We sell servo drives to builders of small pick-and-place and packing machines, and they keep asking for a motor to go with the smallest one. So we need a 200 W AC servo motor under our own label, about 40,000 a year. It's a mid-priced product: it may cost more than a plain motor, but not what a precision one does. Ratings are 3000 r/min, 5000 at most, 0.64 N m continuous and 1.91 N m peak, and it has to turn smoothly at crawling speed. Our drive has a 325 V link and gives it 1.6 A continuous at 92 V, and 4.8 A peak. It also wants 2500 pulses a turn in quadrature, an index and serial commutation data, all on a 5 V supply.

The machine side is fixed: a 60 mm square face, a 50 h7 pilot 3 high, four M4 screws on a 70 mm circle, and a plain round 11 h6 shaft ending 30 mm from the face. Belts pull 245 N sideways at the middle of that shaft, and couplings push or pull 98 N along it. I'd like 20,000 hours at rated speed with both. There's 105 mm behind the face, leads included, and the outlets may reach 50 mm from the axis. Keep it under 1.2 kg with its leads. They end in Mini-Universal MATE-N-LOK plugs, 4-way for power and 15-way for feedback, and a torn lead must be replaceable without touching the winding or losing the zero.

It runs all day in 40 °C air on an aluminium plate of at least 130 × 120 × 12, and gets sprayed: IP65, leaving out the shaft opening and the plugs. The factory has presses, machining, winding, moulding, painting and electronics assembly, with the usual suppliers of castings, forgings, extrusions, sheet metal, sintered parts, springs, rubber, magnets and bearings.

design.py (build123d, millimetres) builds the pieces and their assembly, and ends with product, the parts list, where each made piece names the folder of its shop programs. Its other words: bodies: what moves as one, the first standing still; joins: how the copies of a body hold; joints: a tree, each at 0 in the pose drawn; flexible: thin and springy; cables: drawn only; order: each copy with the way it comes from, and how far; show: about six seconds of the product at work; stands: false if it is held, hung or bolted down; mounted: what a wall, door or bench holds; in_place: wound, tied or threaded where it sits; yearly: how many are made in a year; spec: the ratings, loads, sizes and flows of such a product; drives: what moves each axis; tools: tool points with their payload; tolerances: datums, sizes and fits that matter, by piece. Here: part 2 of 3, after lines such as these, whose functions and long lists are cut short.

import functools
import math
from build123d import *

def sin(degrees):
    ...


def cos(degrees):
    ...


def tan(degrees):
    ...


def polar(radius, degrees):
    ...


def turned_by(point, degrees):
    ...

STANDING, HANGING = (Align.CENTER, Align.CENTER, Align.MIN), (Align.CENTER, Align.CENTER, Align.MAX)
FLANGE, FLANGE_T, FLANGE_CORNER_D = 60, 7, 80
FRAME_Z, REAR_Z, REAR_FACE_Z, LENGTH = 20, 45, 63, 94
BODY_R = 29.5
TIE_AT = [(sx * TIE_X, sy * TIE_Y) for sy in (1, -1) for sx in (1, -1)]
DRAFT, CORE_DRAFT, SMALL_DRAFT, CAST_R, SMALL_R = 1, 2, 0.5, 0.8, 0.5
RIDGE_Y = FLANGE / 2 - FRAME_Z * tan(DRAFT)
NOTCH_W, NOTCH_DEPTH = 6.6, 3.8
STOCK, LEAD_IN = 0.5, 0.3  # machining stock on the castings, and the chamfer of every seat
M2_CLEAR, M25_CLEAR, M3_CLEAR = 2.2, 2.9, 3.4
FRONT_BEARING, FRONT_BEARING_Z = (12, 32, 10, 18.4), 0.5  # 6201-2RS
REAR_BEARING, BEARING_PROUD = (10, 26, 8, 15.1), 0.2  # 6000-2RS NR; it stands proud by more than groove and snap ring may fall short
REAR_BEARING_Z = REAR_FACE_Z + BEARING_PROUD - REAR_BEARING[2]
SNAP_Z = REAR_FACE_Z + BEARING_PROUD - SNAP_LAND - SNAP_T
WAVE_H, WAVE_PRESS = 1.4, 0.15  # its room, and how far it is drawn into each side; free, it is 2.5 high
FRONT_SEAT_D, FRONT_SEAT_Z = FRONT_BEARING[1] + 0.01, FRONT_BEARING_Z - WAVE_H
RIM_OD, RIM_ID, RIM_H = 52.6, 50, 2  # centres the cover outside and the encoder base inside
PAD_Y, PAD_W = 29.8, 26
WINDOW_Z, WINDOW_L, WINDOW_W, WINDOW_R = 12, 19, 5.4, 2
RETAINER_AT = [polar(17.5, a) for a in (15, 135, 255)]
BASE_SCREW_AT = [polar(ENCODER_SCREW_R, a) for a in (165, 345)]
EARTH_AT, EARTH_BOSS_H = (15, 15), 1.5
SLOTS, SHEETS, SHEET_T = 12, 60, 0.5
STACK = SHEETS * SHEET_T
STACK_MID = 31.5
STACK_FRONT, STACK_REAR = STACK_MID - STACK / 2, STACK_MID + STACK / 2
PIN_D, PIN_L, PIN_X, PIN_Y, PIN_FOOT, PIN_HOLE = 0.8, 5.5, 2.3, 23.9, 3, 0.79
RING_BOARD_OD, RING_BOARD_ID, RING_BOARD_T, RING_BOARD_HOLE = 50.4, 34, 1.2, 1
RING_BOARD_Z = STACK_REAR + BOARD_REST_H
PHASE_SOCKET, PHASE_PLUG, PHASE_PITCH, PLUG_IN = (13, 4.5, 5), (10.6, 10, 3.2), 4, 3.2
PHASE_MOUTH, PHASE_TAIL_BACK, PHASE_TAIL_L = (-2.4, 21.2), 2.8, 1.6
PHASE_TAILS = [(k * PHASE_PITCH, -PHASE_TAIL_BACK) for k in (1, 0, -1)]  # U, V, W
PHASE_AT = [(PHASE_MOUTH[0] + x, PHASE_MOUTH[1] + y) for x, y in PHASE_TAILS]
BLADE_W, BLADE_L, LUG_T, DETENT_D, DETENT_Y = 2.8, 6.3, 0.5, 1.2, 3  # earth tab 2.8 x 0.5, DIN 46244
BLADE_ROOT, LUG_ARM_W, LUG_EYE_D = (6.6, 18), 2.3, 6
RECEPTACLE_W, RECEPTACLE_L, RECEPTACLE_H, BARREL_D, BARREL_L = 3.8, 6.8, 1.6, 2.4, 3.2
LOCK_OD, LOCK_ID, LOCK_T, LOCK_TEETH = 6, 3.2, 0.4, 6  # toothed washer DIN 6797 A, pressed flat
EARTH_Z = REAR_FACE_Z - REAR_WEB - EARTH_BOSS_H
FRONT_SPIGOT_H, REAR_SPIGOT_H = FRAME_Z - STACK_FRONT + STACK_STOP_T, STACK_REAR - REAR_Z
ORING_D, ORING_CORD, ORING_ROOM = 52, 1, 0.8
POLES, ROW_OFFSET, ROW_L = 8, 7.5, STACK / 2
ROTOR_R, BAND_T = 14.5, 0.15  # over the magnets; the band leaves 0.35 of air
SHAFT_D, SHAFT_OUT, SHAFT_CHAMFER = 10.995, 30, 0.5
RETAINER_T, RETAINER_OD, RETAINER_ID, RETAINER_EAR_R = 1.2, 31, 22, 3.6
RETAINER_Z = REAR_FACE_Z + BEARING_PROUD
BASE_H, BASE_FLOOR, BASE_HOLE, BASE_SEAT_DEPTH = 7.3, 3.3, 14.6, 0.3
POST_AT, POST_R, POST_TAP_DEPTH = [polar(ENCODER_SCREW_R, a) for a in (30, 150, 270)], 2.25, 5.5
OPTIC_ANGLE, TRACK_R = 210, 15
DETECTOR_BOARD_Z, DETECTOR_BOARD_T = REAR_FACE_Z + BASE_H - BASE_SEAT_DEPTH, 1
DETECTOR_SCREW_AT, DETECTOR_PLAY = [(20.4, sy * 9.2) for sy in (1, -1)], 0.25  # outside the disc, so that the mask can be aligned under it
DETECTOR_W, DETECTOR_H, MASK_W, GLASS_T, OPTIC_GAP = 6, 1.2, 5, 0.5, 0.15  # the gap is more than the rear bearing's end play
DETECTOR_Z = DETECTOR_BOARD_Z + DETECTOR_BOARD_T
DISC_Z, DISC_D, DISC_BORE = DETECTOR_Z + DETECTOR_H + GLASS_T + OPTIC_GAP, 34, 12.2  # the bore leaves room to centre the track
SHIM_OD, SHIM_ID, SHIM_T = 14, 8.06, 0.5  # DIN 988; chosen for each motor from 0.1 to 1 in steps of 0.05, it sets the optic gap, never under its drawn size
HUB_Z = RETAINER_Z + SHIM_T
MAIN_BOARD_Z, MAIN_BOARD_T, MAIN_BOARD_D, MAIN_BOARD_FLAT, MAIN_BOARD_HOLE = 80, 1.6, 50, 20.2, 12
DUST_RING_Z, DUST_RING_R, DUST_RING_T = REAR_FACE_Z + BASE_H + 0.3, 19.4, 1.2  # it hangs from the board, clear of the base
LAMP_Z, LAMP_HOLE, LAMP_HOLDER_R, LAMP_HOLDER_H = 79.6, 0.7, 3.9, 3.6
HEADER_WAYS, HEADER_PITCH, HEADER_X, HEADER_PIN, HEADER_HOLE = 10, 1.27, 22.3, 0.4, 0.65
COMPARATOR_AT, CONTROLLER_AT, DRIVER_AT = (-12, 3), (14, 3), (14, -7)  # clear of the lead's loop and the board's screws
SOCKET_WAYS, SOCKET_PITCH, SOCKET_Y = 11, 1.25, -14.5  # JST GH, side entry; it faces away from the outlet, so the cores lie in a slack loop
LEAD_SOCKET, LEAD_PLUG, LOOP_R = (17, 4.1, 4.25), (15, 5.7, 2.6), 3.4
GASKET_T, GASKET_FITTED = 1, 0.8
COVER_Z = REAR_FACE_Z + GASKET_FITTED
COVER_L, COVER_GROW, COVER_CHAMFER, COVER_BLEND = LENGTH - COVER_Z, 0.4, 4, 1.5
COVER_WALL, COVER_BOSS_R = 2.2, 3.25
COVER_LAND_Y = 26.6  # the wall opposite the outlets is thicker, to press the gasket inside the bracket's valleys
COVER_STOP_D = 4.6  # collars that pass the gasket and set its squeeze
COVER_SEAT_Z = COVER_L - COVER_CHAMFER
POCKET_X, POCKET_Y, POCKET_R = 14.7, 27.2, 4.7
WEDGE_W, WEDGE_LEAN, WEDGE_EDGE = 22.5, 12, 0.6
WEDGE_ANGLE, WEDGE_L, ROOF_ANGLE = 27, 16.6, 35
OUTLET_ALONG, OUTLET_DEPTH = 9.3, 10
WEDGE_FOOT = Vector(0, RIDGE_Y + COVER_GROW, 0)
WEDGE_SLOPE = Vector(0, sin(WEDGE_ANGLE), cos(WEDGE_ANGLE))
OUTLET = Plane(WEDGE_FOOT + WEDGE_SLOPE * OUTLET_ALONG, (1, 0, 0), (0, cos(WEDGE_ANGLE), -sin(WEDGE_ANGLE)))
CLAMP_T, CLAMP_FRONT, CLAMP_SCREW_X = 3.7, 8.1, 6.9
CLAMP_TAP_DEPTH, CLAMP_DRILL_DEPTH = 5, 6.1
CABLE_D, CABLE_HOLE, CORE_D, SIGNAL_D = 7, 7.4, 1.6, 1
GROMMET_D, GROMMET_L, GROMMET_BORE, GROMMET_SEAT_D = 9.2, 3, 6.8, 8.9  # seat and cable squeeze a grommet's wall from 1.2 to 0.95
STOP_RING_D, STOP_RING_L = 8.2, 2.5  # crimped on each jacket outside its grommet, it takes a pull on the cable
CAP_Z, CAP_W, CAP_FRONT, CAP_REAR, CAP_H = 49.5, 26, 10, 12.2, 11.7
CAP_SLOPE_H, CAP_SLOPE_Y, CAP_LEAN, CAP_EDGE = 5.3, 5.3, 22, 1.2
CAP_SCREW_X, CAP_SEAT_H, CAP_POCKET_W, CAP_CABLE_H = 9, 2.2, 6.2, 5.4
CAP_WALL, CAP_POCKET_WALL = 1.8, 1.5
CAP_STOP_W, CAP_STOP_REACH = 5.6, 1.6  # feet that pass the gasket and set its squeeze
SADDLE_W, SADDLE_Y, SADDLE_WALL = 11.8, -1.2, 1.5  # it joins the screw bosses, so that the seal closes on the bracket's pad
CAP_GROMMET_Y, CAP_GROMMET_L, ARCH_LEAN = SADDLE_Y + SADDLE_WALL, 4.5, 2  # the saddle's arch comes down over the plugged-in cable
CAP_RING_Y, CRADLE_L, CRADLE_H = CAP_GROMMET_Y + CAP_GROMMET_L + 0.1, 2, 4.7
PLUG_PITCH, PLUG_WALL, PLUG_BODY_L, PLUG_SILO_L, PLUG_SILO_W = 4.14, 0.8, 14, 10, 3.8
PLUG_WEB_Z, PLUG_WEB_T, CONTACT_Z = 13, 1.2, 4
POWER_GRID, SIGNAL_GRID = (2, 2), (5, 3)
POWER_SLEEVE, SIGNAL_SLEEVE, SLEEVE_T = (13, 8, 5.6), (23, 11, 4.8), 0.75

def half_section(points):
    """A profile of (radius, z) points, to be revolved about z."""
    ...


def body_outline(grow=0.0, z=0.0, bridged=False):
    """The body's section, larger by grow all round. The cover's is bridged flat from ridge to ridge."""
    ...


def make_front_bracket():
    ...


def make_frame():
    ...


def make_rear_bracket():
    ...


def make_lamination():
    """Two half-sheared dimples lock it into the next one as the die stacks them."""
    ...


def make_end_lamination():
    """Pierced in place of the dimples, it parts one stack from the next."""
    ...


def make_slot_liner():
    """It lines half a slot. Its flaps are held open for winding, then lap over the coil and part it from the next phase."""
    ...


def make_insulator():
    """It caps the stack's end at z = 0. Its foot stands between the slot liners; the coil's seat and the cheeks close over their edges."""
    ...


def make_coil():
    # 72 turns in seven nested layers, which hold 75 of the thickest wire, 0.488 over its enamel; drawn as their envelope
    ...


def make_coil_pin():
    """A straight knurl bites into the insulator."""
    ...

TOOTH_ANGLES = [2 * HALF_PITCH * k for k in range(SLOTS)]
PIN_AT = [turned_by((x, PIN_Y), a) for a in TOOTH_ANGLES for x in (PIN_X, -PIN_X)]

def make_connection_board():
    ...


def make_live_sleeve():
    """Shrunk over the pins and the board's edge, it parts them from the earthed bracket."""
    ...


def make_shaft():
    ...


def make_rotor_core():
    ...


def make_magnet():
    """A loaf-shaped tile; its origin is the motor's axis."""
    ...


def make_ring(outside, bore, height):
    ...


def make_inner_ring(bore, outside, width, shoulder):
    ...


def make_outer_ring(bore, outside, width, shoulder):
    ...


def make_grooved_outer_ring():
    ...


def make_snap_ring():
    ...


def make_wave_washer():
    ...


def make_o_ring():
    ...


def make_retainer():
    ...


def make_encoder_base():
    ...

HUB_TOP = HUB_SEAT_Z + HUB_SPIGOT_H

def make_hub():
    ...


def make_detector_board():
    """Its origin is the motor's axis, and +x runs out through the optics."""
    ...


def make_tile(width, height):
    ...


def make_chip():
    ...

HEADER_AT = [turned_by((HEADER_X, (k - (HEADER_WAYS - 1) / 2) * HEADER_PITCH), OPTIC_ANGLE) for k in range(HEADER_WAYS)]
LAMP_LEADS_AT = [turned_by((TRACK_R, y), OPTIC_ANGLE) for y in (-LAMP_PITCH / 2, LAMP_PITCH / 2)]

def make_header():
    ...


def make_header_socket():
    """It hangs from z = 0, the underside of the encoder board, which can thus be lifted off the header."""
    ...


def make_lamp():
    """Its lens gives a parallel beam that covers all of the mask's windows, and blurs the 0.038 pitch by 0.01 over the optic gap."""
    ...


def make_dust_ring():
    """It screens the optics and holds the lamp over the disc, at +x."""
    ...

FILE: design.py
def make_encoder_board():
    with BuildPart() as board:
        with BuildSketch():
            Circle(MAIN_BOARD_D / 2)
            with Locations((0, MAIN_BOARD_FLAT)):
                Rectangle(MAIN_BOARD_D, 10, align=(Align.CENTER, Align.MIN), mode=Mode.SUBTRACT)
            Circle(MAIN_BOARD_HOLE / 2, mode=Mode.SUBTRACT)
            for places, d in ((POST_AT, M2_CLEAR), (HEADER_AT, HEADER_HOLE), (LAMP_LEADS_AT, LAMP_HOLE)):
                with Locations(*places):
                    Circle(d / 2, mode=Mode.SUBTRACT)
        extrude(amount=MAIN_BOARD_T)
    return board.part


def make_socket(size, plug, tails=()):
    """Its mouth is at y = 0 and looks toward +y; a slot keys the plug, and a window takes its latch."""
    with BuildPart() as socket:
        Box(*size, align=(Align.CENTER, Align.MAX, Align.MIN))
        with Locations((0, 0, size[2] / 2)):
            Box(plug[0] + 0.1, 2 * PLUG_IN, plug[2] + 0.1, mode=Mode.SUBTRACT)
        with Locations((0, -1.7, size[2])):
            Box(5.2, 1.6, 3, mode=Mode.SUBTRACT)
        with Locations((plug[0] / 2, 0, size[2] / 2 - 0.7)):
            Box(1.4, 2 * PLUG_IN, 0.9, mode=Mode.SUBTRACT)
        for at in tails:
            with Locations(at):
                Cylinder(PIN_D / 2, PHASE_TAIL_L, align=HANGING)
    return socket.part


def make_board_plug(size, ways, pitch, core):
    """Placed as in its socket."""
    width, length, height = size
    with BuildPart() as plug:
        with Locations((0, -PLUG_IN, 0)):
            Box(*size, align=(Align.CENTER, Align.MIN, Align.CENTER))
        with Locations((width / 2, -PLUG_IN, -0.7)):
            Box(1.2, length, 0.8, align=(Align.CENTER, Align.MIN, Align.CENTER))
        with BuildSketch(Plane.YZ):
            Polygon((-2.3, height / 2), (-0.95, height / 2), (-0.95, height / 2 + 0.4), align=None)
        extrude(amount=2.5, both=True)
        with BuildSketch(Plane.XZ.offset(PLUG_IN - length)):
            with GridLocations(pitch, 0, ways, 1):
                Rectangle(core + 0.05, core + 0.4)
        extrude(amount=2, mode=Mode.SUBTRACT)
    return plug.part


POCKET_AT = [(math.copysign(POCKET_X, x), math.copysign(POCKET_Y, y)) for x, y in TIE_AT]


def wedge_flanks():
    """The wedge and its clamp lie between two flanks, which lean inward and close up toward the rear."""
    narrow = WEDGE_W / 2 - COVER_L * tan(DRAFT)
    with BuildPart() as flanks:
        for y in (BODY_R - 2, FLANGE):
            lean = (y - WEDGE_FOOT.Y) * tan(WEDGE_LEAN)
            with BuildSketch(Plane.XZ.offset(-y)):
                Polygon((lean - WEDGE_W / 2, 0), (WEDGE_W / 2 - lean, 0), (narrow - lean, COVER_L), (lean - narrow, COVER_L), align=None)
        loft(ruled=True)
    return flanks.part


def cover_shell(inset):
    """The cover's outer form, or with inset the room inside it."""
    bend = COVER_SEAT_Z - inset * tan(22.5)
    grow = COVER_GROW - inset - bend * tan(DRAFT)
    end = COVER_L - inset
    with BuildPart() as shell:
        loft([body_outline(COVER_GROW - inset, 0, True), body_outline(grow, bend, True), body_outline(grow - (end - bend), end, True)], ruled=True)
        if not inset:
            fillet(shell.edges().filter_by_position(Axis.Z, bend - 0.01, end + 0.01).filter_by(Plane.XY), COVER_BLEND)
    return shell.part


def outlet_seat():
    """The grommet's seat and the cable's way under the clamp."""
    with BuildPart() as seat:
        with Locations(OUTLET):
            Cylinder(GROMMET_SEAT_D / 2, GROMMET_L, align=HANGING)
            Cylinder(CABLE_HOLE / 2, OUTLET_DEPTH, align=HANGING)
    return seat.part


@functools.cache
def cover_form():
    crest = WEDGE_FOOT + WEDGE_SLOPE * WEDGE_L
    low = RIDGE_Y - 1
    with BuildPart() as form:
        add(cover_shell(0))
        with Locations(*TIE_AT):
            Cone(COVER_STOP_D / 2 - 0.05, COVER_STOP_D / 2, GASKET_FITTED, align=HANGING)
        # wedge of the encoder outlet
        with BuildPart() as wedge:
            with BuildSketch(Plane.YZ):
                Polygon((low, 0), (WEDGE_FOOT.Y, 0), (crest.Y, crest.Z), (low, crest.Z + (crest.Y - low) / tan(ROOF_ANGLE)), align=None)
            extrude(amount=WEDGE_W, both=True)
            add(wedge_flanks(), mode=Mode.INTERSECT)
            split(bisect_by=Plane.XY.offset(COVER_SEAT_Z - 0.2), keep=Keep.BOTTOM)
            fillet(wedge.edges().filter_by(lambda e: e.center().Z > crest.Z + 1 and e.center().Y > RIDGE_Y + 2), WEDGE_EDGE)
        with BuildPart(mode=Mode.SUBTRACT) as pockets:
            with Locations(*[(x, y, COVER_SEAT_Z) for x, y in POCKET_AT]):
                Cone(POCKET_R, POCKET_R + LEAD_IN, COVER_CHAMFER + 1, align=STANDING)
            fillet(pockets.edges().group_by(Axis.Z)[0], SMALL_R)
    return form.part


@functools.cache
def cover_room():
    """The room inside the cover, round its screw bosses and pockets."""
    with BuildPart() as room:
        add(cover_shell(COVER_WALL))
        with BuildSketch():
            with Locations((0, -COVER_LAND_Y)):
                Rectangle(2 * FLANGE, 2 * FLANGE, align=(Align.CENTER, Align.MIN))
        extrude(amount=COVER_L, taper=DRAFT, mode=Mode.INTERSECT)
        with Locations(*TIE_AT):
            Cone(COVER_BOSS_R, COVER_BOSS_R + COVER_L * tan(DRAFT), COVER_L, align=STANDING, mode=Mode.SUBTRACT)
        with Locations(*[(x, y, COVER_SEAT_Z - COVER_WALL) for x, y in POCKET_AT]):
            Cone(POCKET_R + COVER_WALL, POCKET_R + COVER_WALL + 0.5, 2 * COVER_CHAMFER, align=STANDING, mode=Mode.SUBTRACT)
        under = room.edges().filter_by_position(Axis.Z, COVER_SEAT_Z - COVER_WALL - 0.01, COVER_SEAT_Z - COVER_WALL + 0.01)
        fillet(under.filter_by(lambda e: math.hypot(e.center().X, e.center().Y) > RIM_ID / 2), SMALL_R)
    return room.part


def make_cover():
    with BuildPart() as cover:
        add(cover_form())
        add([cover_room(), outlet_seat()], mode=Mode.SUBTRACT)
        with Locations(*TIE_AT):
            Hole(M3_CLEAR / 2)
        with Locations(OUTLET):
            with Locations((CLAMP_SCREW_X, 0), (-CLAMP_SCREW_X, 0)):
                Hole(2.5 / 2, CLAMP_TAP_DEPTH)  # M2.5
                Hole(2.05 / 2, CLAMP_DRILL_DEPTH - 0.5)
    return cover.part


def make_cover_gasket():
    with BuildPart() as gasket:
        with BuildSketch():
            add(body_outline(0.1, 0, True))
            Circle(RIM_OD / 2 + 0.05, mode=Mode.SUBTRACT)
            with Locations(*TIE_AT):
                Circle(COVER_STOP_D / 2 + 0.05, mode=Mode.SUBTRACT)
        extrude(amount=GASKET_T)
    return gasket.part


def clamp_pocket():
    """The seat of the cable's stop ring."""
    with BuildPart() as pocket:
        Cone(STOP_RING_D / 2 + 0.1, STOP_RING_D / 2 + 0.05, STOP_RING_L, align=STANDING)
    return pocket.part


def make_cable_clamp():
    """It lies on z = 0 with the cable at its origin and +y down the wedge; its rear end continues the roof."""
    rear = OUTLET_ALONG - WEDGE_L
    with BuildPart() as clamp:
        with BuildSketch(Plane.YZ):
            Polygon((rear, 0), (CLAMP_FRONT, 0), (CLAMP_FRONT - CLAMP_T * tan(WEDGE_ANGLE), CLAMP_T), (rear + CLAMP_T / tan(WEDGE_ANGLE + ROOF_ANGLE), CLAMP_T), align=None)
        extrude(amount=WEDGE_W, both=True)
        add(OUTLET.to_local_coords(wedge_flanks()), mode=Mode.INTERSECT)
        fillet(clamp.edges().filter_by(lambda e: e.center().Z > 0.1), WEDGE_EDGE)
        Cone(CABLE_D / 2 + 0.05, CABLE_HOLE / 2, CLAMP_T, align=STANDING, mode=Mode.SUBTRACT)
        add(clamp_pocket(), mode=Mode.SUBTRACT)
        with Locations((CLAMP_SCREW_X, 0), (-CLAMP_SCREW_X, 0)):
            Cone(M25_CLEAR / 2 - 0.1, M25_CLEAR / 2 - 0.03, CLAMP_T, align=STANDING, mode=Mode.SUBTRACT)
    return clamp.part


def cap_block(inset):
    """The cap's outer form, or with inset the room inside it."""
    slope = Plane((0, -CAP_REAR, CAP_SLOPE_H), (1, 0, 0), (0, CAP_SLOPE_H - CAP_H, CAP_REAR - CAP_SLOPE_Y))
    with BuildPart() as block:
        with BuildSketch():
            with Locations((0, (CAP_FRONT - CAP_REAR) / 2)):
                Rectangle(2 * CAP_W, CAP_FRONT + CAP_REAR - 2 * inset)
        extrude(amount=CAP_H - inset, taper=DRAFT)
        split(bisect_by=slope.offset(-inset), keep=Keep.BOTTOM)
        for side in (1, -1):
            flank = Plane((side * CAP_W / 2, 0, 0), (0, 1, 0), (side * cos(CAP_LEAN), 0, sin(CAP_LEAN)))
            split(bisect_by=flank.offset(-inset), keep=Keep.BOTTOM)
        if not inset:
            fillet(block.edges().filter_by(lambda e: e.center().Z > 1), CAP_EDGE)
    return block.part


def cap_pockets(grow=0.0):
    with BuildSketch() as pockets:
        with Locations(*[(sx * (CAP_SCREW_X + CAP_POCKET_W / 2), 0) for sx in (1, -1)]):
            SlotCenterToCenter(CAP_POCKET_W, CAP_POCKET_W + 2 * grow)
    return pockets.sketch


def cap_stops(grow=0.0):
    with BuildSketch() as stops:
        with Locations(*[(sx * CAP_SCREW_X, CAP_STOP_REACH / 2) for sx in (1, -1)]):
            SlotCenterToCenter(CAP_STOP_REACH, CAP_STOP_W + 2 * grow, rotation=90)
    return stops.sketch


def cap_room():
    with BuildPart() as room:
        add(cap_block(CAP_WALL))
        extrude(cap_pockets(CAP_POCKET_WALL), CAP_H, taper=-SMALL_DRAFT, mode=Mode.SUBTRACT)
        with BuildSketch():
            with Locations((0, SADDLE_Y)):
                Rectangle(SADDLE_W, CAP_FRONT, align=(Align.CENTER, Align.MIN))
        extrude(amount=CAP_H, taper=-SMALL_DRAFT, mode=Mode.SUBTRACT)
    return room.part


def arch(width):
    """An arch over the power cable, open toward the bracket."""
    r = width / 2
    spring, foot = (r * cos(ARCH_LEAN), CAP_CABLE_H + r * sin(ARCH_LEAN)), r / cos(ARCH_LEAN) + CAP_CABLE_H * tan(ARCH_LEAN)
    with BuildSketch() as outline:
        with BuildLine():
            sides = Polyline((-spring[0], spring[1]), (-foot, 0), (foot, 0), spring)
            ThreePointArc(sides @ 1, (0, CAP_CABLE_H + r), sides @ 0)
        make_face()
    return outline.sketch


def cap_arches():
    """The seat of grommet and stop ring, and the cable's way through the walls at its ends."""
    length = CAP_RING_Y + STOP_RING_L + 0.1 - CAP_GROMMET_Y
    with BuildPart() as arches:
        with BuildSketch():
            with Locations((0, CAP_GROMMET_Y + length / 2)):
                Rectangle(CAP_W, length + 2 * CAP_CABLE_H * tan(SMALL_DRAFT))
        extrude(amount=CAP_H, taper=SMALL_DRAFT)
        extrude(Plane.XZ * arch(GROMMET_SEAT_D), CAP_FRONT, both=True, mode=Mode.INTERSECT)
        extrude(Plane.XZ.offset(-CAP_FRONT) * arch(CABLE_HOLE), CAP_FRONT - SADDLE_Y + 1)
    return arches.part


def make_power_grommet():
    """It stands on the gasket, and the cap's arch squeezes it onto gasket and cable."""
    with BuildPart() as grommet:
        extrude(arch(GROMMET_D), CAP_GROMMET_L, dir=(0, 0, 1))
        with Locations((0, CAP_CABLE_H)):
            Hole(GROMMET_BORE / 2)
    return grommet.part


def make_power_cap():
    with BuildPart() as cap:
        add(cap_block(0))
        add([cap_room(), cap_arches()], mode=Mode.SUBTRACT)
        extrude(cap_stops(), -GASKET_FITTED)
        extrude(cap_pockets().moved(Pos(0, 0, CAP_SEAT_H)), CAP_H, taper=-SMALL_DRAFT, mode=Mode.SUBTRACT)
        with Locations((CAP_SCREW_X, 0), (-CAP_SCREW_X, 0)):
            Hole(M3_CLEAR / 2)
    return cap.part


def make_cap_gasket():
    with BuildPart() as gasket:
        with BuildSketch():
            with Locations((0, (CAP_FRONT - CAP_REAR) / 2)):
                RectangleRounded(CAP_W, CAP_FRONT + CAP_REAR, CAP_EDGE)
            add(cap_stops(0.1), mode=Mode.SUBTRACT)
            with Locations((0, CAP_Z - REAR_Z - WINDOW_Z)):
                RectangleRounded(WINDOW_L, WINDOW_W, WINDOW_R, mode=Mode.SUBTRACT)
        extrude(amount=GASKET_T)
        # a cradle props the cable, and shuts the cap's front arch under it
        with BuildSketch(Plane.XZ.offset(LEAD_IN - CAP_FRONT)):
            Rectangle(CABLE_HOLE, CRADLE_H, align=(Align.CENTER, Align.MIN))
            with Locations((0, GASKET_FITTED + CAP_CABLE_H)):
                Circle(CABLE_D / 2, mode=Mode.SUBTRACT)
        extrude(amount=CRADLE_L)
    return gasket.part


def make_earth_lug():
    """Its origin is the motor's axis; an arm leads from the eye round the bearing's boss to the blade, which points to the window."""
    (x, y), half = BLADE_ROOT, BLADE_W / 2
    with BuildPart() as lug:
        with BuildSketch() as outline:
            Polygon((x - half, y - LUG_ARM_W), (EARTH_AT[0], y - LUG_ARM_W), (EARTH_AT[0], y), (x + half, y), (x + half, y + BLADE_L), (x - half, y + BLADE_L), align=None)
            with Locations(EARTH_AT):
                Circle(LUG_EYE_D / 2)
            fillet(outline.vertices().filter_by(lambda v: v.X < EARTH_AT[0] - 1), LEAD_IN)
            with Locations(EARTH_AT):
                Circle(LOCK_ID / 2, mode=Mode.SUBTRACT)
            with Locations((x, y + DETENT_Y)):
                Circle(DETENT_D / 2, mode=Mode.SUBTRACT)
        extrude(amount=LUG_T)
    return lug.part


def make_earth_receptacle():
    """Its origin is the root of the blade, in whose hole a pip locks; the crimped barrel points along +y."""
    with BuildPart() as receptacle:
        with Locations((0, RECEPTACLE_L)):
            Box(RECEPTACLE_W, RECEPTACLE_L - LEAD_IN, RECEPTACLE_H, align=(Align.CENTER, Align.MAX, Align.CENTER))
        Box(BLADE_W + 0.05, 2 * BLADE_L, LUG_T, mode=Mode.SUBTRACT)
        with BuildSketch(Plane.YZ):
            with Locations((DETENT_Y, -LUG_T / 2)):
                Polygon((-0.5, 0), (0.5, 0), (0.5, 0.4), align=None)
        extrude(amount=0.25, both=True)
        with BuildSketch(Plane.XZ.offset(-RECEPTACLE_L)):
            Circle(BARREL_D / 2)
            Circle(CORE_D / 2 + 0.05, mode=Mode.SUBTRACT)
        extrude(amount=-BARREL_L)
    return receptacle.part


def make_lock_washer():
    with BuildPart() as washer:
        with BuildSketch():
            Circle(LOCK_OD / 2)
            Circle(LOCK_ID / 2, mode=Mode.SUBTRACT)
            with PolarLocations(LOCK_OD / 2, LOCK_TEETH):
                Rectangle(1.4, 1.2, mode=Mode.SUBTRACT)
        extrude(amount=LOCK_T)
    return washer.part


def plug_ways(grid):
    return [((i - (grid[0] - 1) / 2) * PLUG_PITCH, (j - (grid[1] - 1) / 2) * PLUG_PITCH) for i in range(grid[0]) for j in range(grid[1])]


def make_plug(grid):
    """The wires enter at z = 0, and the latch stands on the +y side."""
    width, height = (n * PLUG_PITCH + 2 * PLUG_WALL for n in grid)
    web_end, length = PLUG_WEB_Z + PLUG_WEB_T, PLUG_BODY_L + PLUG_SILO_L
    with BuildPart() as plug:
        with BuildSketch():
            RectangleRounded(width, height, 0.5)
        extrude(amount=PLUG_BODY_L)
        with BuildSketch():
            RectangleRounded(width + 1.6, height + 0.8, 0.5)
        extrude(amount=1.4)
        with BuildSketch(Plane.XY.offset(PLUG_BODY_L)):
            with Locations(*plug_ways(grid)):
                RectangleRounded(PLUG_SILO_W, PLUG_SILO_W, 0.9)
            with Locations(plug_ways(grid)[0]):
                Rectangle(PLUG_SILO_W, PLUG_SILO_W)  # the square silo keys the plug
        extrude(amount=PLUG_SILO_L)
        # rocking latch: thumb pad, web and hook
        with BuildSketch(Plane.YZ):
            Polygon(*[(height / 2 + y, z) for y, z in ((0, 11.5), (2, 11.5), (2.8, 5.5), (4.6, 5.5), (4.6, 7.5), (3.4, 11), (3.2, 23), (2.4, 23), (0.9, 21), (0.9, 20), (2, 20), (2, 13), (0, 13))], align=None)
        extrude(amount=2.2, both=True)
        with Locations(*plug_ways(grid)):
            revolve_at = [(0, 0), (1.55, 0), (1.55, PLUG_WEB_Z), (1, PLUG_WEB_Z), (1, web_end), (1.45, web_end), (1.45, length), (0, length)]
            add(Solid.revolve(Face(Wire.make_polygon([(r, 0, z) for r, z in revolve_at])), 360, Axis.Z), mode=Mode.SUBTRACT)
    return plug.part


def make_contact(wire):
    """Crimp barrel, collar, locking lance and pin, placed as in the plug."""
    barrel, lance = wire / 2 + 0.35, PLUG_WEB_Z + PLUG_WEB_T + 0.05
    with BuildPart() as contact:
        revolve(half_section([(0, CONTACT_Z + 3), (wire / 2 + 0.05, CONTACT_Z + 3), (wire / 2 + 0.05, CONTACT_Z), (barrel, CONTACT_Z), (barrel, PLUG_WEB_Z - 0.8),
                              (1.4, PLUG_WEB_Z - 0.8), (1.4, PLUG_WEB_Z), (0.95, PLUG_WEB_Z), (0.95, lance), (1.3, lance), (0.75, lance + 2.5),
                              (0.75, 22), (0.3, 22.8), (0, 22.8)]), Axis.Z)
    return contact.part


def make_sleeve(over_jacket, over_wires, bore):
    """Shrunk on from z = 0 toward the plug."""
    jacket, wires, end = CABLE_D / 2, bore / 2, over_jacket + over_wires
    with BuildPart() as sleeve:
        with BuildSketch(Plane.XZ) as section:
            Polygon((jacket, 0), (jacket + SLEEVE_T, 0), (jacket + SLEEVE_T, over_jacket), (wires + SLEEVE_T, over_jacket + 2), (wires + SLEEVE_T, end),
                    (wires, end), (wires, over_jacket + 1.6), (jacket, over_jacket - 0.4), align=None)
            fillet(section.vertices().filter_by(lambda v: 0 < v.Y < end), 2)
        revolve(axis=Axis.Z)
    return sleeve.part


PAN_HEADS = {2: (4, 1.6), 2.5: (5, 2.1), 3: (5.6, 2.4)}  # ISO 7045


def make_pan_screw(d, length):
    head, high = PAN_HEADS[d]
    tip = [(0.38 * d, -length), (d / 2, 0.12 * d - length)]
    with BuildPart() as screw:
        with BuildSketch(Plane.XZ):
            with BuildLine():
                Polyline((0.29 * head, high), (0, high), (0, -length), *tip, (d / 2, 0), (head / 2, 0), (head / 2, 0.45 * high))
                RadiusArc((head / 2, 0.45 * high), (0.29 * head, high), -0.6 * high)
            make_face()
        revolve(axis=Axis.Z)
        with BuildSketch(Plane.XY.offset(high)):
            Rectangle(0.52 * head, 0.13 * head)
            Rectangle(0.13 * head, 0.52 * head)
        extrude(amount=-0.6 * high, mode=Mode.SUBTRACT)
    return screw.part


def make_cap_screw(length):
    """ISO 4762, M3."""
    with BuildPart() as screw:
        revolve(half_section([(0, -length), (1.15, -length), (1.5, 0.36 - length), (1.5, 0), (2.75, 0), (2.75, 2.7), (2.5, 3), (0, 3)]), Axis.Z)
        with BuildSketch(Plane.XY.offset(3)):
            RegularPolygon(2.5 / 2, 6, major_radius=False)
        extrude(amount=-1.65, mode=Mode.SUBTRACT)
    return screw.part


# Places. The motor lies on a side of its flange, shaft toward +x, outlets toward -y.
AXIS_HEIGHT = FLANGE / 2
MOTOR = Plane((0, 0, AXIS_HEIGHT), (0, 0, -1), (-1, 0, 0)).location
FLIP = Rot(0, 180, 0)
OPTICS = MOTOR * Rot(0, 0, OPTIC_ANGLE)
CLAMP = MOTOR * Pos(0, 0, COVER_Z) * OUTLET.location
CAP = MOTOR * Plane((0, PAD_Y + GASKET_FITTED, CAP_Z), (1, 0, 0), (0, 1, 0)).location
SOCKET = MOTOR * Pos(0, SOCKET_Y, MAIN_BOARD_Z + MAIN_BOARD_T) * Rot(0, 0, 180)
PHASES_IN = MOTOR * Pos(*PHASE_MOUTH, RING_BOARD_Z + RING_BOARD_T)
EARTH = MOTOR * Pos(*EARTH_AT, EARTH_Z) * Rot(180, 0, 0)
STOP_RINGS = CAP * Pos(0, CAP_RING_Y, CAP_CABLE_H) * Rot(-90, 0, 0), CLAMP
TEETH = [MOTOR * Rot(0, 0, a) for a in TOOTH_ANGLES]
ROWS = [MOTOR * Pos(0, 0, STACK_FRONT + k * ROW_L) * Rot(0, 0, k * ROW_OFFSET) for k in range(2)]


def lying(at, heading, rise=0, roll=0):
    """A place on the table: z along the heading, +y upward until it is rolled."""
    return Plane(at, (*polar(1, heading + 90), 0), (*polar(cos(rise), heading), sin(rise))).location * Rot(0, 0, roll)


def resting_height(grid, roll):
    return ((grid[0] * PLUG_PITCH + 2 * PLUG_WALL + 1.6) * abs(sin(roll)) + (grid[1] * PLUG_PITCH + 2 * PLUG_WALL + 0.8) * cos(roll)) / 2 - 0.15


POWER_ROLL, SIGNAL_ROLL = 30, -28
POWER_PLUG = lying((35.9, 43.8, resting_height(POWER_GRID, POWER_ROLL)), 122, roll=POWER_ROLL)
SIGNAL_PLUG = lying((-22, 77, resting_height(SIGNAL_GRID, SIGNAL_ROLL)), 180, roll=SIGNAL_ROLL)
POWER_END = lying((56.5, 12.4, 4.8), 121, 4)
SIGNAL_END = lying((13.8, 53.6, 7.5), 133, 5)
SIGNAL_WAYS = [plug_ways(SIGNAL_GRID)[k] for k in (0, 1, 2, 3, 4, 5, 7, 10, 12, 13, 14)]

if __name__ == "__main__":
    lamination, end_lamination, slot_liner = make_lamination(), make_end_lamination(), make_slot_liner()
    insulator, coil, coil_pin = make_insulator(), make_coil(), make_coil_pin()
    rotor_core, magnet, o_ring, stop_ring = make_rotor_core(), make_magnet(), make_o_ring(), make_ring(STOP_RING_D, CABLE_D, STOP_RING_L)
    tie_screw, cover_screw, cap_screw = make_cap_screw(50), make_pan_screw(3, 35), make_pan_screw(3, 6)
    clamp_screw, retainer_screw, base_screw = make_pan_screw(2.5, 8), make_pan_screw(2.5, 6), make_pan_screw(2.5, 12)
    detector_screw, board_screw = make_pan_screw(2, 4), make_pan_screw(2, 6)
    power_contact, signal_contact = make_contact(CORE_D), make_contact(SIGNAL_D)
    assembly = Compound(children=[
        MOTOR * make_front_bracket(),  # Front bracket-1
        MOTOR * Pos(0, 0, FRAME_Z) * make_frame(),  # Frame-1
        MOTOR * Pos(0, 0, REAR_Z) * make_rear_bracket(),  # Rear bracket-1
        *[MOTOR * Pos(0, 0, z) * o_ring for z in (FRAME_Z - FRONT_SPIGOT_H - ORING_ROOM / 2, REAR_Z + REAR_SPIGOT_H + ORING_ROOM / 2)],  # O-ring
        *[MOTOR * Pos(x, y, NOTCH_DEPTH) * FLIP * tie_screw for x, y in TIE_AT],  # Tie screw
        *[tooth * Pos(0, 0, STACK_FRONT + k * SHEET_T) * lamination for tooth in TEETH for k in range(SHEETS - 1)],  # Lamination
        *[tooth * Pos(0, 0, STACK_REAR - SHEET_T) * end_lamination for tooth in TEETH],  # End lamination
        *[tooth * Pos(0, 0, STACK_MID) * side * slot_liner for tooth in TEETH for side in (Pos(), FLIP)],  # Slot liner
        *[tooth * end * insulator for tooth in TEETH for end in (Pos(0, 0, STACK_FRONT) * FLIP, Pos(0, 0, STACK_REAR))],  # Insulator
        *[tooth * Pos(0, 0, STACK_MID) * coil for tooth in TEETH],  # Stator coil
        *[MOTOR * Pos(x, y, STACK_REAR + PIN_FOOT) * coil_pin for x, y in PIN_AT],  # Coil pin
        MOTOR * Pos(0, 0, RING_BOARD_Z) * make_connection_board(),  # Connection board-1
        MOTOR * Pos(0, 0, STACK_REAR) * make_live_sleeve(),  # Insulating sleeve-1
        PHASES_IN * make_socket(PHASE_SOCKET, PHASE_PLUG, PHASE_TAILS),  # Phase socket-1
        PHASES_IN * Pos(0, 0, PHASE_SOCKET[2] / 2) * make_board_plug(PHASE_PLUG, len(PHASE_TAILS), PHASE_PITCH, CORE_D),  # Phase plug-1
        MOTOR * Pos(0, 0, EARTH_Z - LUG_T) * make_earth_lug(),  # Earth lug-1
        MOTOR * Pos(*BLADE_ROOT, EARTH_Z - LUG_T / 2) * make_earth_receptacle(),  # Earth receptacle-1
        EARTH * Pos(0, 0, LUG_T) * make_lock_washer(),  # Earth lock washer-1
        EARTH * Pos(0, 0, LUG_T + LOCK_T) * make_pan_screw(3, 5),  # Earth screw-1
        MOTOR * make_shaft(),  # Shaft-1
        *[row * rotor_core for row in ROWS],  # Rotor core
        *[row * Rot(0, 0, 360 / POLES * k) * Pos(0, 0, ROW_L / 2) * magnet for row in ROWS for k in range(POLES)],  # Rotor magnet
        MOTOR * Pos(0, 0, STACK_FRONT) * make_ring(2 * (ROTOR_R + BAND_T), 2 * ROTOR_R, STACK),  # Magnet band-1
        MOTOR * Pos(0, 0, FRONT_SEAT_Z - WAVE_PRESS) * make_wave_washer(),  # Wave washer-1
        MOTOR * Pos(0, 0, FRONT_BEARING_Z) * make_inner_ring(*FRONT_BEARING),  # Front bearing inner ring-1
        MOTOR * Pos(0, 0, FRONT_BEARING_Z) * make_outer_ring(*FRONT_BEARING),  # Front bearing outer ring-1
        MOTOR * Pos(0, 0, REAR_BEARING_Z) * make_inner_ring(*REAR_BEARING),  # Rear bearing inner ring-1
        MOTOR * Pos(0, 0, REAR_BEARING_Z) * make_grooved_outer_ring(),  # Rear bearing outer ring-1
        MOTOR * Pos(0, 0, SNAP_Z) * make_snap_ring(),  # Snap ring-1
        MOTOR * Pos(0, 0, RETAINER_Z) * make_retainer(),  # Bearing retainer-1

        *[MOTOR * Pos(x, y, RETAINER_Z + RETAINER_T) * retainer_screw for x, y in RETAINER_AT],  # Retainer screw
        MOTOR * Pos(0, 0, REAR_FACE_Z) * make_encoder_base(),  # Encoder base-1
        *[MOTOR * Pos(x, y, REAR_FACE_Z + BASE_H) * base_screw for x, y in BASE_SCREW_AT],  # Base screw
        OPTICS * Pos(0, 0, DETECTOR_BOARD_Z) * make_detector_board(),  # Detector board-1
        *[OPTICS * Pos(x, y, DETECTOR_Z) * detector_screw for x, y in DETECTOR_SCREW_AT],  # Detector screw
        OPTICS * Pos(TRACK_R, 0, DETECTOR_Z) * make_tile(DETECTOR_W, DETECTOR_H),  # Photodetector-1
        OPTICS * Pos(TRACK_R, 0, DETECTOR_Z + DETECTOR_H) * make_tile(MASK_W, GLASS_T),  # Slit mask-1
        OPTICS * Pos(HEADER_X, 0, DETECTOR_Z) * make_header(),  # Stacking header-1
        OPTICS * Pos(HEADER_X, 0, MAIN_BOARD_Z) * make_header_socket(),  # Header socket-1
        MOTOR * Pos(0, 0, RETAINER_Z) * make_ring(SHIM_OD, SHIM_ID, SHIM_T),  # Hub shim-1
        MOTOR * Pos(0, 0, HUB_Z) * make_hub(),  # Disc hub-1
        MOTOR * Pos(0, 0, DISC_Z) * make_ring(DISC_D, DISC_BORE, GLASS_T),  # Code disc-1
        MOTOR * Pos(0, 0, HUB_Z + HUB_TOP) * make_cap_screw(10),  # Hub screw-1
        OPTICS * Pos(0, 0, DUST_RING_Z) * make_dust_ring(),  # Dust ring-1
        OPTICS * Pos(TRACK_R, 0, LAMP_Z) * Rot(0, 0, 90) * FLIP * make_lamp(),  # Encoder LED-1
        MOTOR * Pos(0, 0, MAIN_BOARD_Z) * make_encoder_board(),  # Encoder board-1
        *[MOTOR * Pos(x, y, MAIN_BOARD_Z + MAIN_BOARD_T) * board_screw for x, y in POST_AT],  # Board screw
        MOTOR * Pos(*COMPARATOR_AT, MAIN_BOARD_Z + MAIN_BOARD_T) * make_chip(),  # Comparator-1
        MOTOR * Pos(*CONTROLLER_AT, MAIN_BOARD_Z + MAIN_BOARD_T) * make_chip(),  # Microcontroller-1
        MOTOR * Pos(*DRIVER_AT, MAIN_BOARD_Z + MAIN_BOARD_T) * make_chip(),  # Line driver-1
        SOCKET * make_socket(LEAD_SOCKET, LEAD_PLUG),  # Lead socket-1
        SOCKET * Pos(0, 0, LEAD_SOCKET[2] / 2) * make_board_plug(LEAD_PLUG, SOCKET_WAYS, SOCKET_PITCH, SIGNAL_D),  # Lead plug-1
        MOTOR * Pos(0, 0, REAR_FACE_Z) * make_cover_gasket(),  # Cover gasket-1
        MOTOR * Pos(0, 0, COVER_Z) * make_cover(),  # Encoder cover-1
        *[MOTOR * Pos(x, y, COVER_Z + COVER_SEAT_Z) * cover_screw for x, y in TIE_AT],  # Cover screw
        CLAMP * Pos(0, 0, -GROMMET_L) * make_ring(GROMMET_D, GROMMET_BORE, GROMMET_L),  # Encoder grommet-1
        CLAMP * make_cable_clamp(),  # Cable clamp-1
        *[CLAMP * Pos(x, 0, CLAMP_T) * clamp_screw for x in (CLAMP_SCREW_X, -CLAMP_SCREW_X)],  # Clamp screw
        CAP * Pos(0, 0, -GASKET_FITTED) * make_cap_gasket(),  # Cap gasket-1
        CAP * Pos(0, CAP_GROMMET_Y + CAP_GROMMET_L, 0) * Rot(90, 0, 0) * make_power_grommet(),  # Power grommet-1
        *[place * stop_ring for place in STOP_RINGS],  # Cable stop ring
        CAP * make_power_cap(),  # Power cap-1
        *[CAP * Pos(x, 0, CAP_SEAT_H) * cap_screw for x in (CAP_SCREW_X, -CAP_SCREW_X)],  # Cap screw
        POWER_END * make_sleeve(*POWER_SLEEVE),  # Power sleeve-1
        POWER_PLUG * make_plug(POWER_GRID),  # Power plug-1
        *[POWER_PLUG * Pos(x, y) * power_contact for x, y in plug_ways(POWER_GRID)],  # Power contact
        SIGNAL_END * make_sleeve(*SIGNAL_SLEEVE),  # Encoder sleeve-1
        SIGNAL_PLUG * make_plug(SIGNAL_GRID),  # Encoder plug-1
        *[SIGNAL_PLUG * Pos(x, y) * signal_contact for x, y in SIGNAL_WAYS],  # Signal contact
    ])


def way(place, at, direction=(0, 0, 1)):
    """A point of a cable and its direction there, both given in the axes of place."""
    point = (place * Pos(*at)).position
    return ["stator", list(point), list(((place * Pos(*at) * Pos(*direction)).position - point).normalized())]


def on_table(x, y, z, heading, rise=0):
    return way(lying((x, y, z), heading, rise), (0, 0, 0))


def copies(name, count, first=1):
    return [f"{name}-{k}" for k in range(first, first + count)]


def put(names, direction=None, travel=20):
    step = {"put": [names] if isinstance(names, str) else names}
    return {**step, "from": direction, "travel": travel} if direction else step


FROM_FRONT, FROM_REAR, FROM_OUTLETS = [1, 0, 0], [-1, 0, 0], [0, -1, 0]
FROM_WEDGE = way(CLAMP, (0, 0, 0))[2]
LOCKED_SCREWS = {
    "Rear bracket-1": [*copies("Tie screw", 4), *copies("Cover screw", 4), *copies("Cap screw", 2), *copies("Retainer screw", 3), *copies("Base screw", 2)],
    "Encoder base-1": [*copies("Detector screw", 2), *copies("Board screw", 3)],
    "Encoder cover-1": copies("Clamp screw", 2),
    "Shaft-1": ["Hub screw-1"],
}
STACKS = [[*copies("Lamination", SHEETS - 1, 1 + k * (SHEETS - 1)), f"End lamination-{k + 1}"] for k in range(SLOTS)]

POWER_COLOURS = ["#d8284a plastic", "white plastic", "black plastic", "#46c83c plastic"]  # U, V, W, earth
SIGNAL_COLOURS = ["#e6c832 plastic", "#1e50b4 plastic", "black plastic", "#3ca064 plastic", "white plastic", "#e8788c plastic",
                  "#d23232 plastic", "#e6783c plastic", "#8c8c8c plastic", "#46326e plastic", "#3c96d2 plastic"]
POWER_JACKET_Y, SIGNAL_JACKET_Z = CAP_GROMMET_Y - 0.3, -7  # where the jackets end under cap and clamp
POWER_LAY = [(1.2, -1.2), (-1.2, -1.2), (-1.2, 1.2), (1.2, 1.2)]  # the cores in the jacket
CORE_ENDS = [*[(x, PHASE_MOUTH[1] - PLUG_IN + PHASE_PLUG[1], RING_BOARD_Z + RING_BOARD_T + PHASE_SOCKET[2] / 2) for x, _ in PHASE_AT],
             (BLADE_ROOT[0], BLADE_ROOT[1] + RECEPTACLE_L + BARREL_L, EARTH_Z - LUG_T / 2)]  # where they enter phase plug and earth receptacle
SIGNAL_LAY = sorted([polar(1.8, 45 * k + 20) for k in range(8)] + [polar(0.65, 120 * k) for k in range(3)])

power_cable = [way(CAP, (0, POWER_JACKET_Y, CAP_CABLE_H), (0, 1, 0)), way(CAP, (0, CAP_FRONT - 1, CAP_CABLE_H), (0, 1, 0)),
               on_table(-24, -42.5, 24.5, -30, -32), on_table(-3.6, -52.5, 7, -14, -24), on_table(23.6, -51.2, 3.6, 18), on_table(49.7, -30.6, 3.6, 58),
               on_table(59.3, -4, 3.8, 86, 2), way(POWER_END, (0, 0, 0)), way(POWER_END, (0, 0, POWER_SLEEVE[0] - 1))]
encoder_cable = [way(CLAMP, (0, 0, SIGNAL_JACKET_Z)), way(CLAMP, (0, 0, CLAMP_T - 1)), on_table(-58, -48.3, 29, -29, -8), on_table(-30.9, -54.9, 23, -2, -14),
                 on_table(-1.1, -49.5, 15, 28, -15), on_table(22.7, -21.7, 7, 62, -8), on_table(33.2, 11.2, 4, 90), on_table(26.5, 36.5, 5.5, 119, 4),
                 way(SIGNAL_END, (0, 0, 0)), way(SIGNAL_END, (0, 0, SIGNAL_SLEEVE[0] - 1))]


def to_plug(end, sleeve, lay, plug, at):
    """A core from the jacket's end, through the sleeve, into its contact."""
    return [way(end, (*lay, sleeve[0] - 1)), way(end, (*lay, sleeve[0] + sleeve[1] - 1)), way(plug, (*at, CONTACT_Z - 2)), way(plug, (*at, CONTACT_Z + 2.5))]


def power_core(k):
    """From the jacket's end round into the bracket's window, drifting sideways to its contact."""
    x, y, z = POWER_LAY[k][0], PAD_Y + GASKET_FITTED + CAP_CABLE_H + POWER_LAY[k][1], CAP_Z - POWER_JACKET_Y
    end_x, end_y, end_z = CORE_ENDS[k]
    bend, drift = min(y - end_y, end_z - z), (end_x - x) / 2
    places = [(y, z, 0), *[(y - bend * (1 - cos(a)), end_z - bend * (1 - sin(a)), a) for a in (30, 60)], (end_y, end_z, 90)]
    runs = [sum(math.dist(a[:2], b[:2]) for a, b in zip(places, places[1:n + 1])) for n in range(len(places))]
    return [*[way(MOTOR, (x + drift * (1 - cos(180 * run / runs[-1])), y, z), (drift * math.pi / runs[-1] * sin(180 * run / runs[-1]), -sin(a), cos(a)))
              for run, (y, z, a) in zip(runs, places)], way(MOTOR, (end_x, end_y - 1.5, end_z), (0, -1, 0))]


def signal_lead(k):
    """Up past the board's flat, over the board and round into the plug: slack enough to plug in with the cover held off."""
    x = (k - (SOCKET_WAYS - 1) / 2) * SOCKET_PITCH
    y, z = SOCKET_Y + PLUG_IN - LEAD_PLUG[1], MAIN_BOARD_Z + MAIN_BOARD_T + LEAD_SOCKET[2] / 2 + LOOP_R
    return [way(CLAMP, (*SIGNAL_LAY[k], SIGNAL_JACKET_Z), (0, 0, -1)),
            way(MOTOR, (0.8 * x, MAIN_BOARD_FLAT + 2.2, MAIN_BOARD_Z + MAIN_BOARD_T), (0.03 * x, -0.5, 0.9)),
            way(MOTOR, (x, MAIN_BOARD_FLAT / 2, z + LOOP_R), (0, -1, 0)),
            *[way(MOTOR, (x, y - LOOP_R * sin(a), z + LOOP_R * cos(a)), (0, -cos(a), -sin(a))) for a in (0, 90, 180)],
            way(MOTOR, (x, y + 1.5, z - LOOP_R), (0, 1, 0))]


PAINT, IVORY = "#e4e0d6 paint", "#e6e2d8 plastic"
REAR_BEARING_NAME = "ball bearing 6000-2RS NR, 10 x 26 x 8, with snap ring groove"

product = {
    "name": "AC servo motor 200 W, 60 mm flange",
    "yearly": 40000,
    "pieces": {
        "Front bracket": {"folder": "front_bracket", "material": "aluminium A380", "finish": PAINT},  # pilot and joint faces are masked and stay bare
        "Frame": {"folder": "frame", "material": "aluminium 6063-T6", "finish": PAINT},
        "Rear bracket": {"folder": "rear_bracket", "material": "aluminium A380", "finish": PAINT},
        "Lamination": {"folder": "lamination", "material": "electrical steel M400-50A", "finish": "grey steel"},
        "End lamination": {"folder": "end_lamination", "material": "electrical steel M400-50A", "finish": "grey steel"},
        "Insulator": {"folder": "insulator", "material": "PBT-GF30 V0", "finish": "#d8d2bc plastic"},  # class 130, like the winding that lies on it
        "Connection board": {"folder": "connection_board", "material": "FR4", "finish": "green"},
        "Earth lug": {"folder": "earth_lug", "material": "brass C260", "finish": "tin"},
        "Shaft": {"folder": "shaft", "material": "steel C45", "finish": "bright steel"},
        "Rotor core": {"folder": "rotor_core", "material": "sintered steel", "finish": "grey steel"},
        "Bearing retainer": {"folder": "retainer", "material": "spring steel", "finish": "zinc steel"},
        "Encoder base": {"folder": "encoder_base", "material": "aluminium A380", "finish": "aluminium"},
        "Detector board": {"folder": "detector_board", "material": "FR4", "finish": "green"},
        "Disc hub": {"folder": "hub", "material": "aluminium 6061-T6", "finish": "aluminium"},
        "Dust ring": {"folder": "dust_ring", "material": "PC", "finish": "black plastic"},
        "Encoder board": {"folder": "encoder_board", "material": "FR4", "finish": "green"},
        "Cover gasket": {"folder": "cover_gasket", "material": "rubber NBR", "finish": "#a8a498 rubber"},
        "Encoder cover": {"folder": "cover", "material": "aluminium A380", "finish": PAINT},
        "Encoder grommet": {"folder": "encoder_grommet", "material": "rubber NBR", "finish": "black rubber"},
        "Cable clamp": {"folder": "cable_clamp", "material": "PBT-GF30 V0", "finish": IVORY},
        "Cap gasket": {"folder": "cap_gasket", "material": "rubber NBR", "finish": "#d2cec2 rubber"},
        "Power grommet": {"folder": "power_grommet", "material": "rubber NBR", "finish": "black rubber"},
        "Power cap": {"folder": "power_cap", "material": "PBT-GF30 V0", "finish": IVORY},
        "Stator coil": {"bought": "enamelled copper winding wire 0.425 mm, grade 2, class F, 72 turns, varnished", "material": "copper", "finish": "copper", "grams": 8},
        # The film comes on a roll, like the wire; the winding machine cuts and creases it.
        "Slot liner": {"bought": "polyester slot insulation film 0.15 mm, class 130, 10 kV", "material": "PET", "finish": "#ece8da plastic", "grams": 0.15, "flexible": True},
        "Coil pin": {"bought": "knurled terminal pin 0.8 x 5.5, tinned brass", "material": "brass C260", "finish": "tin", "grams": 0.025},
        "Rotor magnet": {"bought": "neodymium arc magnet N48SH, 7.9 x 14.8 x 3", "material": "neodymium", "finish": "nickel", "grams": 2.3},
        "Magnet band": {"bought": "glass-fibre banding tape with epoxy, 0.15 mm", "material": "glass fibre", "finish": "#d8cc96 plastic", "grams": 0.8},
        "Front bearing inner ring": {"bought": "BEARING 6201"},
        "Front bearing outer ring": {"bought": "BEARING 6201"},
        "Rear bearing inner ring": {"bought": REAR_BEARING_NAME, "material": "bearing steel 100Cr6", "finish": "bright steel", "grams": 5},
        "Rear bearing outer ring": {"bought": REAR_BEARING_NAME, "material": "bearing steel 100Cr6", "finish": "bright steel", "grams": 14},
        "Snap ring": {"bought": "locating snap ring ISO 464, 28.7 x 24.5 x 0.8", "material": "spring steel", "finish": "blackened steel", "grams": 1.1, "flexible": True},
        "Hub shim": {"bought": "shim ring 8 x 14 x 0.5, steel, DIN 988", "material": "steel DC01", "finish": "bright steel", "grams": 0.4},
        "Wave washer": {"bought": "wave spring washer for bearing 6201, 31.6 x 24.4 x 0.45, 2.5 free, 100 N at 1.4", "material": "spring steel", "finish": "bright steel", "grams": 1.12, "flexible": True},
        "O-ring": {"bought": "ORING 52x1"},
        "Tie screw": {"bought": "ISO4762 M3x50", "finish": "blackened steel"},
        "Cover screw": {"bought": "ISO7045 M3x35", "finish": "blackened steel"},
        "Cap screw": {"bought": "ISO7045 M3x6", "finish": "blackened steel"},
        "Clamp screw": {"bought": "ISO7045 M2.5x8", "finish": "blackened steel"},
        "Earth screw": {"bought": "ISO7045 M3x5"},
        "Retainer screw": {"bought": "ISO7045 M2.5x6"},
        "Base screw": {"bought": "ISO7045 M2.5x12"},
        "Detector screw": {"bought": "ISO7045 M2x4"},
        "Board screw": {"bought": "ISO7045 M2x6"},
        "Hub screw": {"bought": "ISO4762 M3x10"},
        "Earth lock washer": {"bought": "toothed lock washer M3, DIN 6797 A, 3.2 x 6 x 0.4", "material": "spring steel", "finish": "zinc steel", "grams": 0.05},
        "Insulating sleeve": {"bought": "polyester heat-shrink sleeve 54 x 0.15, 10 long, class B, 4 kV", "material": "PET", "finish": "#e8e4d4 plastic", "grams": 0.3},
        "Cable stop ring": {"bought": "crimp ring for 7 mm cable, 8.2 x 2.5", "material": "brass C260", "finish": "tin", "grams": 0.3},
        "Earth receptacle": {"bought": "locking crimp receptacle for tab 2.8 x 0.5, 0.5 mm2, 8 A", "material": "brass C260", "finish": "tin", "grams": 0.3},
        "Phase socket": {"bought": "keyed wire-to-board socket, side entry, 3 ways, 4 pitch, 400 V 5 A, 125 C", "material": "PA6", "finish": "#f0ead2 plastic", "grams": 0.4},
        "Phase plug": {"bought": "keyed wire-to-board plug with crimp contacts, 3 ways, 4 pitch, 400 V 5 A, 125 C", "material": "PA6", "finish": "#f0ead2 plastic", "grams": 0.5},
        "Code disc": {"bought": "glass encoder disc 34 x 12.2 x 0.5, 2500 lines, index and 8-pole commutation tracks", "material": "glass", "finish": "chrome", "grams": 1},
        "Slit mask": {"bought": "glass encoder reticle 5 x 5 x 0.5, eight windows within 3 x 3", "material": "glass", "finish": "clear", "grams": 0.03},
        "Photodetector": {"bought": "encoder photodiode array with amplifiers, 8 channels, 5 V 10 mA", "material": "epoxy", "finish": "black plastic", "grams": 0.1},
        "Encoder LED": {"bought": "infrared encoder LED with collimating lens, TO-18, 4.3 mm beam within 2 degrees, 20 mA, 110 C", "material": "mild steel S235", "finish": "nickel", "grams": 0.3},
        "Stacking header": {"bought": "surface-mount pin header 1 x 10, 1.27 pitch, 7.6 high", "material": "PA6", "finish": "black plastic", "grams": 0.2},
        "Header socket": {"bought": "pin socket 1 x 10, 1.27 pitch, 4.4 high", "material": "PA6", "finish": "black plastic", "grams": 0.25},
        "Comparator": {"bought": "quad comparator, 0.1 us, 5 V, 125 C, TSSOP-14", "material": "epoxy", "finish": "black plastic", "grams": 0.06},
        "Microcontroller": {"bought": "8-bit microcontroller with analogue inputs and serial port, 5 V, 125 C, TSSOP-14", "material": "epoxy", "finish": "black plastic", "grams": 0.06},
        "Line driver": {"bought": "quad RS-422 line driver, 5 V, 125 C, TSSOP-16", "material": "epoxy", "finish": "black plastic", "grams": 0.06},
        "Lead socket": {"bought": "JST GH socket SM11B-GHS-TB, 11 ways, 1 A", "material": "PA6", "finish": "#f0ead2 plastic", "grams": 0.3},
        "Lead plug": {"bought": "JST GH plug GHR-11V-S with contacts, 11 ways, 1 A", "material": "PA6", "finish": "#f0ead2 plastic", "grams": 0.3},
        "Power plug": {"bought": "Mini-Universal MATE-N-LOK plug housing 172167-1, 4 ways, 600 V", "material": "PA6", "finish": "#f2eedc plastic", "grams": 1.7},
        "Encoder plug": {"bought": "Mini-Universal MATE-N-LOK plug housing 172171-1, 15 ways", "material": "PA6", "finish": "#f2eedc plastic", "grams": 5},
        "Power contact": {"bought": "Mini-Universal MATE-N-LOK crimp pin 170360-1, 9 A", "material": "brass C260", "finish": "tin", "grams": 0.25},
        "Signal contact": {"bought": "Mini-Universal MATE-N-LOK crimp pin 170359-1", "material": "brass C260", "finish": "tin", "grams": 0.2},
        "Power sleeve": {"bought": "heat-shrink tube 9.5 mm, 21 long", "material": "polyolefin", "finish": "#23282d rubber", "grams": 0.4},
        "Encoder sleeve": {"bought": "heat-shrink tube 9.5 mm, 34 long", "material": "polyolefin", "finish": "#23282d rubber", "grams": 0.6},
    },
    "bodies": {
        "stator": ["Front bracket-1", "Frame-1", "Rear bracket-1"],
        "rotor": ["Shaft-1", *copies("Rotor core", 2), *copies("Rotor magnet", 2 * POLES), "Magnet band-1", "Front bearing inner ring-1",
                  "Rear bearing inner ring-1", "Hub shim-1", "Disc hub-1", "Code disc-1", "Hub screw-1"],
    },
    # The hub is set to the magnets, then held on shim and inner ring by friction: 1.4 N m against 0.05 at full acceleration.
    "joins": [
        # Twelve laser seams, one in the groove between each two stacks, close the ring and run over all sheets.
        *[[a, b, "weld"] for stack in STACKS for a, b in zip(stack, stack[1:])],
        *[[STACKS[k - 1][SHEETS // 2], STACKS[k][SHEETS // 2], "weld"] for k in range(SLOTS)],
        [STACKS[0][SHEETS // 2], "Frame-1", "press"],
        *[[f"Coil pin-{k + 1}", f"Insulator-{k // 2 * 2 + 2}", "press"] for k in range(2 * SLOTS)],
        *[[f"Coil pin-{k + 1}", f"Stator coil-{k // 2 + 1}", "solder"] for k in range(2 * SLOTS)],
        *[[pin, "Connection board-1", "solder"] for pin in copies("Coil pin", 2 * SLOTS)],
        *[[name, "Shaft-1", "press"] for name in (*copies("Rotor core", 2), "Front bearing inner ring-1", "Rear bearing inner ring-1")],
        *[[f"Rotor magnet-{k + 1}", f"Rotor core-{k // POLES + 1}", "glue"] for k in range(2 * POLES)],
        *[["Magnet band-1", magnet, "glue"] for magnet in copies("Rotor magnet", 2 * POLES)],  # wound on, and bonded by its own epoxy
        ["Insulating sleeve-1", "Connection board-1", "glue"],  # shrunk on, and bonded by the winding's varnish
        ["Dust ring-1", "Encoder board-1", "glue"],
        ["Encoder grommet-1", "Encoder cover-1", "press"],
        ["Code disc-1", "Disc hub-1", "glue"],
        *[[screw, into, "glue"] for into, screws in LOCKED_SCREWS.items() for screw in screws],  # thread-locking compound that hand tools undo
        ["Slit mask-1", "Photodetector-1", "glue"],
        ["Photodetector-1", "Detector board-1", "solder"],
        ["Stacking header-1", "Detector board-1", "solder"],
        ["Header socket-1", "Encoder board-1", "solder"],
        ["Encoder LED-1", "Encoder board-1", "solder"],
        ["Lead socket-1", "Encoder board-1", "solder"],
        *[[chip, "Encoder board-1", "solder"] for chip in ("Comparator-1", "Microcontroller-1", "Line driver-1")],
        ["Lead plug-1", "Lead socket-1", "snap"],
        ["Snap ring-1", "Rear bearing outer ring-1", "snap"],
        ["Phase socket-1", "Connection board-1", "solder"],
        ["Phase plug-1", "Phase socket-1", "snap"],
        ["Earth receptacle-1", "Earth lug-1", "snap"],
        *[[contact, "Power plug-1", "snap"] for contact in copies("Power contact", 4)],
        *[[contact, "Encoder plug-1", "snap"] for contact in copies("Signal contact", SOCKET_WAYS)],
    ],
    "joints": [{"name": "shaft", "type": "hinge", "on": "stator", "moves": "rotor", "at": [0, 0, AXIS_HEIGHT], "axis": [1, 0, 0]}],
    # With the magnets at 105 C, 288 turns a phase give 0.69 N m at 1.6 A and 1.93 at 4.8 A, and take 90 V at 3000 r/min; top speed 5000.
    "drives": [{"joint": "shaft", "by": ["Stator coil-1", "Rotor magnet-1"], "rated": 0.64, "peak": 1.91, "speed": 30000, "brake": False}],
    "tools": [{"on": "Shaft-1", "at": [SHAFT_OUT / 2, 0, AXIS_HEIGHT], "payload_kg": 25}],
    # Rails, both from the servo drive in its cabinet, which also holds the stop circuit and cuts them:
    # - three phases, 92 V from a 325 V link, 1.6 A rated and 4.8 A peak: power plug (9 A), 0.5 mm2 cores, phase plug and socket (5 A),
    #   connection board, four coils a phase, star point; the fourth core earths the body at a tab with its own screw in the rear bracket;
    # - 5 V, 0.15 A: encoder plug, shielded cable, lead plug, encoder board, LED and detector board. A, B, Z and the serial
    #   commutation data return to the drive's inputs as RS-422 pairs in the same cable.
    "cables": [
        {"d": CABLE_D, "finish": "#1e2328 rubber", "through": power_cable},
        {"d": CABLE_D, "finish": "#1e2328 rubber", "through": encoder_cable},
        *[{"d": CORE_D, "finish": colour, "through": power_core(k)} for k, colour in enumerate(POWER_COLOURS)],
        *[{"d": CORE_D, "finish": POWER_COLOURS[k], "through": to_plug(POWER_END, POWER_SLEEVE, turned_by([0.58 * v for v in at], POWER_ROLL), POWER_PLUG, at)}
          for k, at in zip((2, 0, 3, 1), plug_ways(POWER_GRID))],
        *[{"d": SIGNAL_D, "finish": SIGNAL_COLOURS[k], "through": signal_lead(k)} for k in range(SOCKET_WAYS)],
        *[{"d": SIGNAL_D, "finish": SIGNAL_COLOURS[-1 - k], "through": to_plug(SIGNAL_END, SIGNAL_SLEEVE, turned_by(SIGNAL_LAY[k], SIGNAL_ROLL), SIGNAL_PLUG, at)}
          for k, at in enumerate(SIGNAL_WAYS)],
    ],
    "order": [
        # The die stacks the sheets, so each tooth leaves the press as one part; they are listed one by one
        *[{"group": f"segment {k + 1}", "steps": [
            put(stack[0]), *[put(sheet, FROM_REAR, 3) for sheet in stack[1:]],
            *[put(f"Slot liner-{2 * k + n}", way(TEETH[k], (0, 0, 0), (side, 0, 0))[2], 8) for n, side in ((1, 1), (2, -1))],
            put(f"Insulator-{2 * k + 1}", FROM_FRONT), put(f"Insulator-{2 * k + 2}", FROM_REAR), put(copies("Coil pin", 2, 2 * k + 1), FROM_REAR, 8),
            {"put": [f"Stator coil-{k + 1}"], "in_place": "wound"}]} for k, stack in enumerate(STACKS)],
        {"group": "connections", "steps": [put("Connection board-1"), put("Phase socket-1", FROM_REAR, 5)]},
        # A collet closes all twelve segments radially on a mandrel at once, so no tongue slides along its groove; listed one by one
        {"group": "wound stator", "steps": [put("@segment 1"), *[put(f"@segment {k + 1}", FROM_REAR, 45) for k in range(1, SLOTS)], put("@connections", FROM_REAR, 10),
                                            put("Insulating sleeve-1", FROM_REAR, 15)]},
        {"group": "rotor", "steps": [
            put("Shaft-1"), put("Rotor core-1", FROM_REAR, 60), put("Rotor core-2", FROM_REAR, 45),
            *[put(f"Rotor magnet-{POLES * row + k + 1}", way(place, (0, 0, 0), (*polar(1, 360 / POLES * k), 0))[2], 8) for row, place in enumerate(ROWS) for k in range(POLES)],
            {"put": ["Magnet band-1"], "in_place": "wound"}, put(["Front bearing inner ring-1", "Front bearing outer ring-1"], FROM_FRONT, 50),
            put(["Rear bearing inner ring-1", "Rear bearing outer ring-1"], FROM_REAR, 25)]},
        # Grease keeps O-rings and wave washer in their recesses.
        {"group": "front end", "steps": [put("Front bracket-1"), put("Wave washer-1", FROM_REAR, 25), put("O-ring-1", FROM_REAR, 10)]},
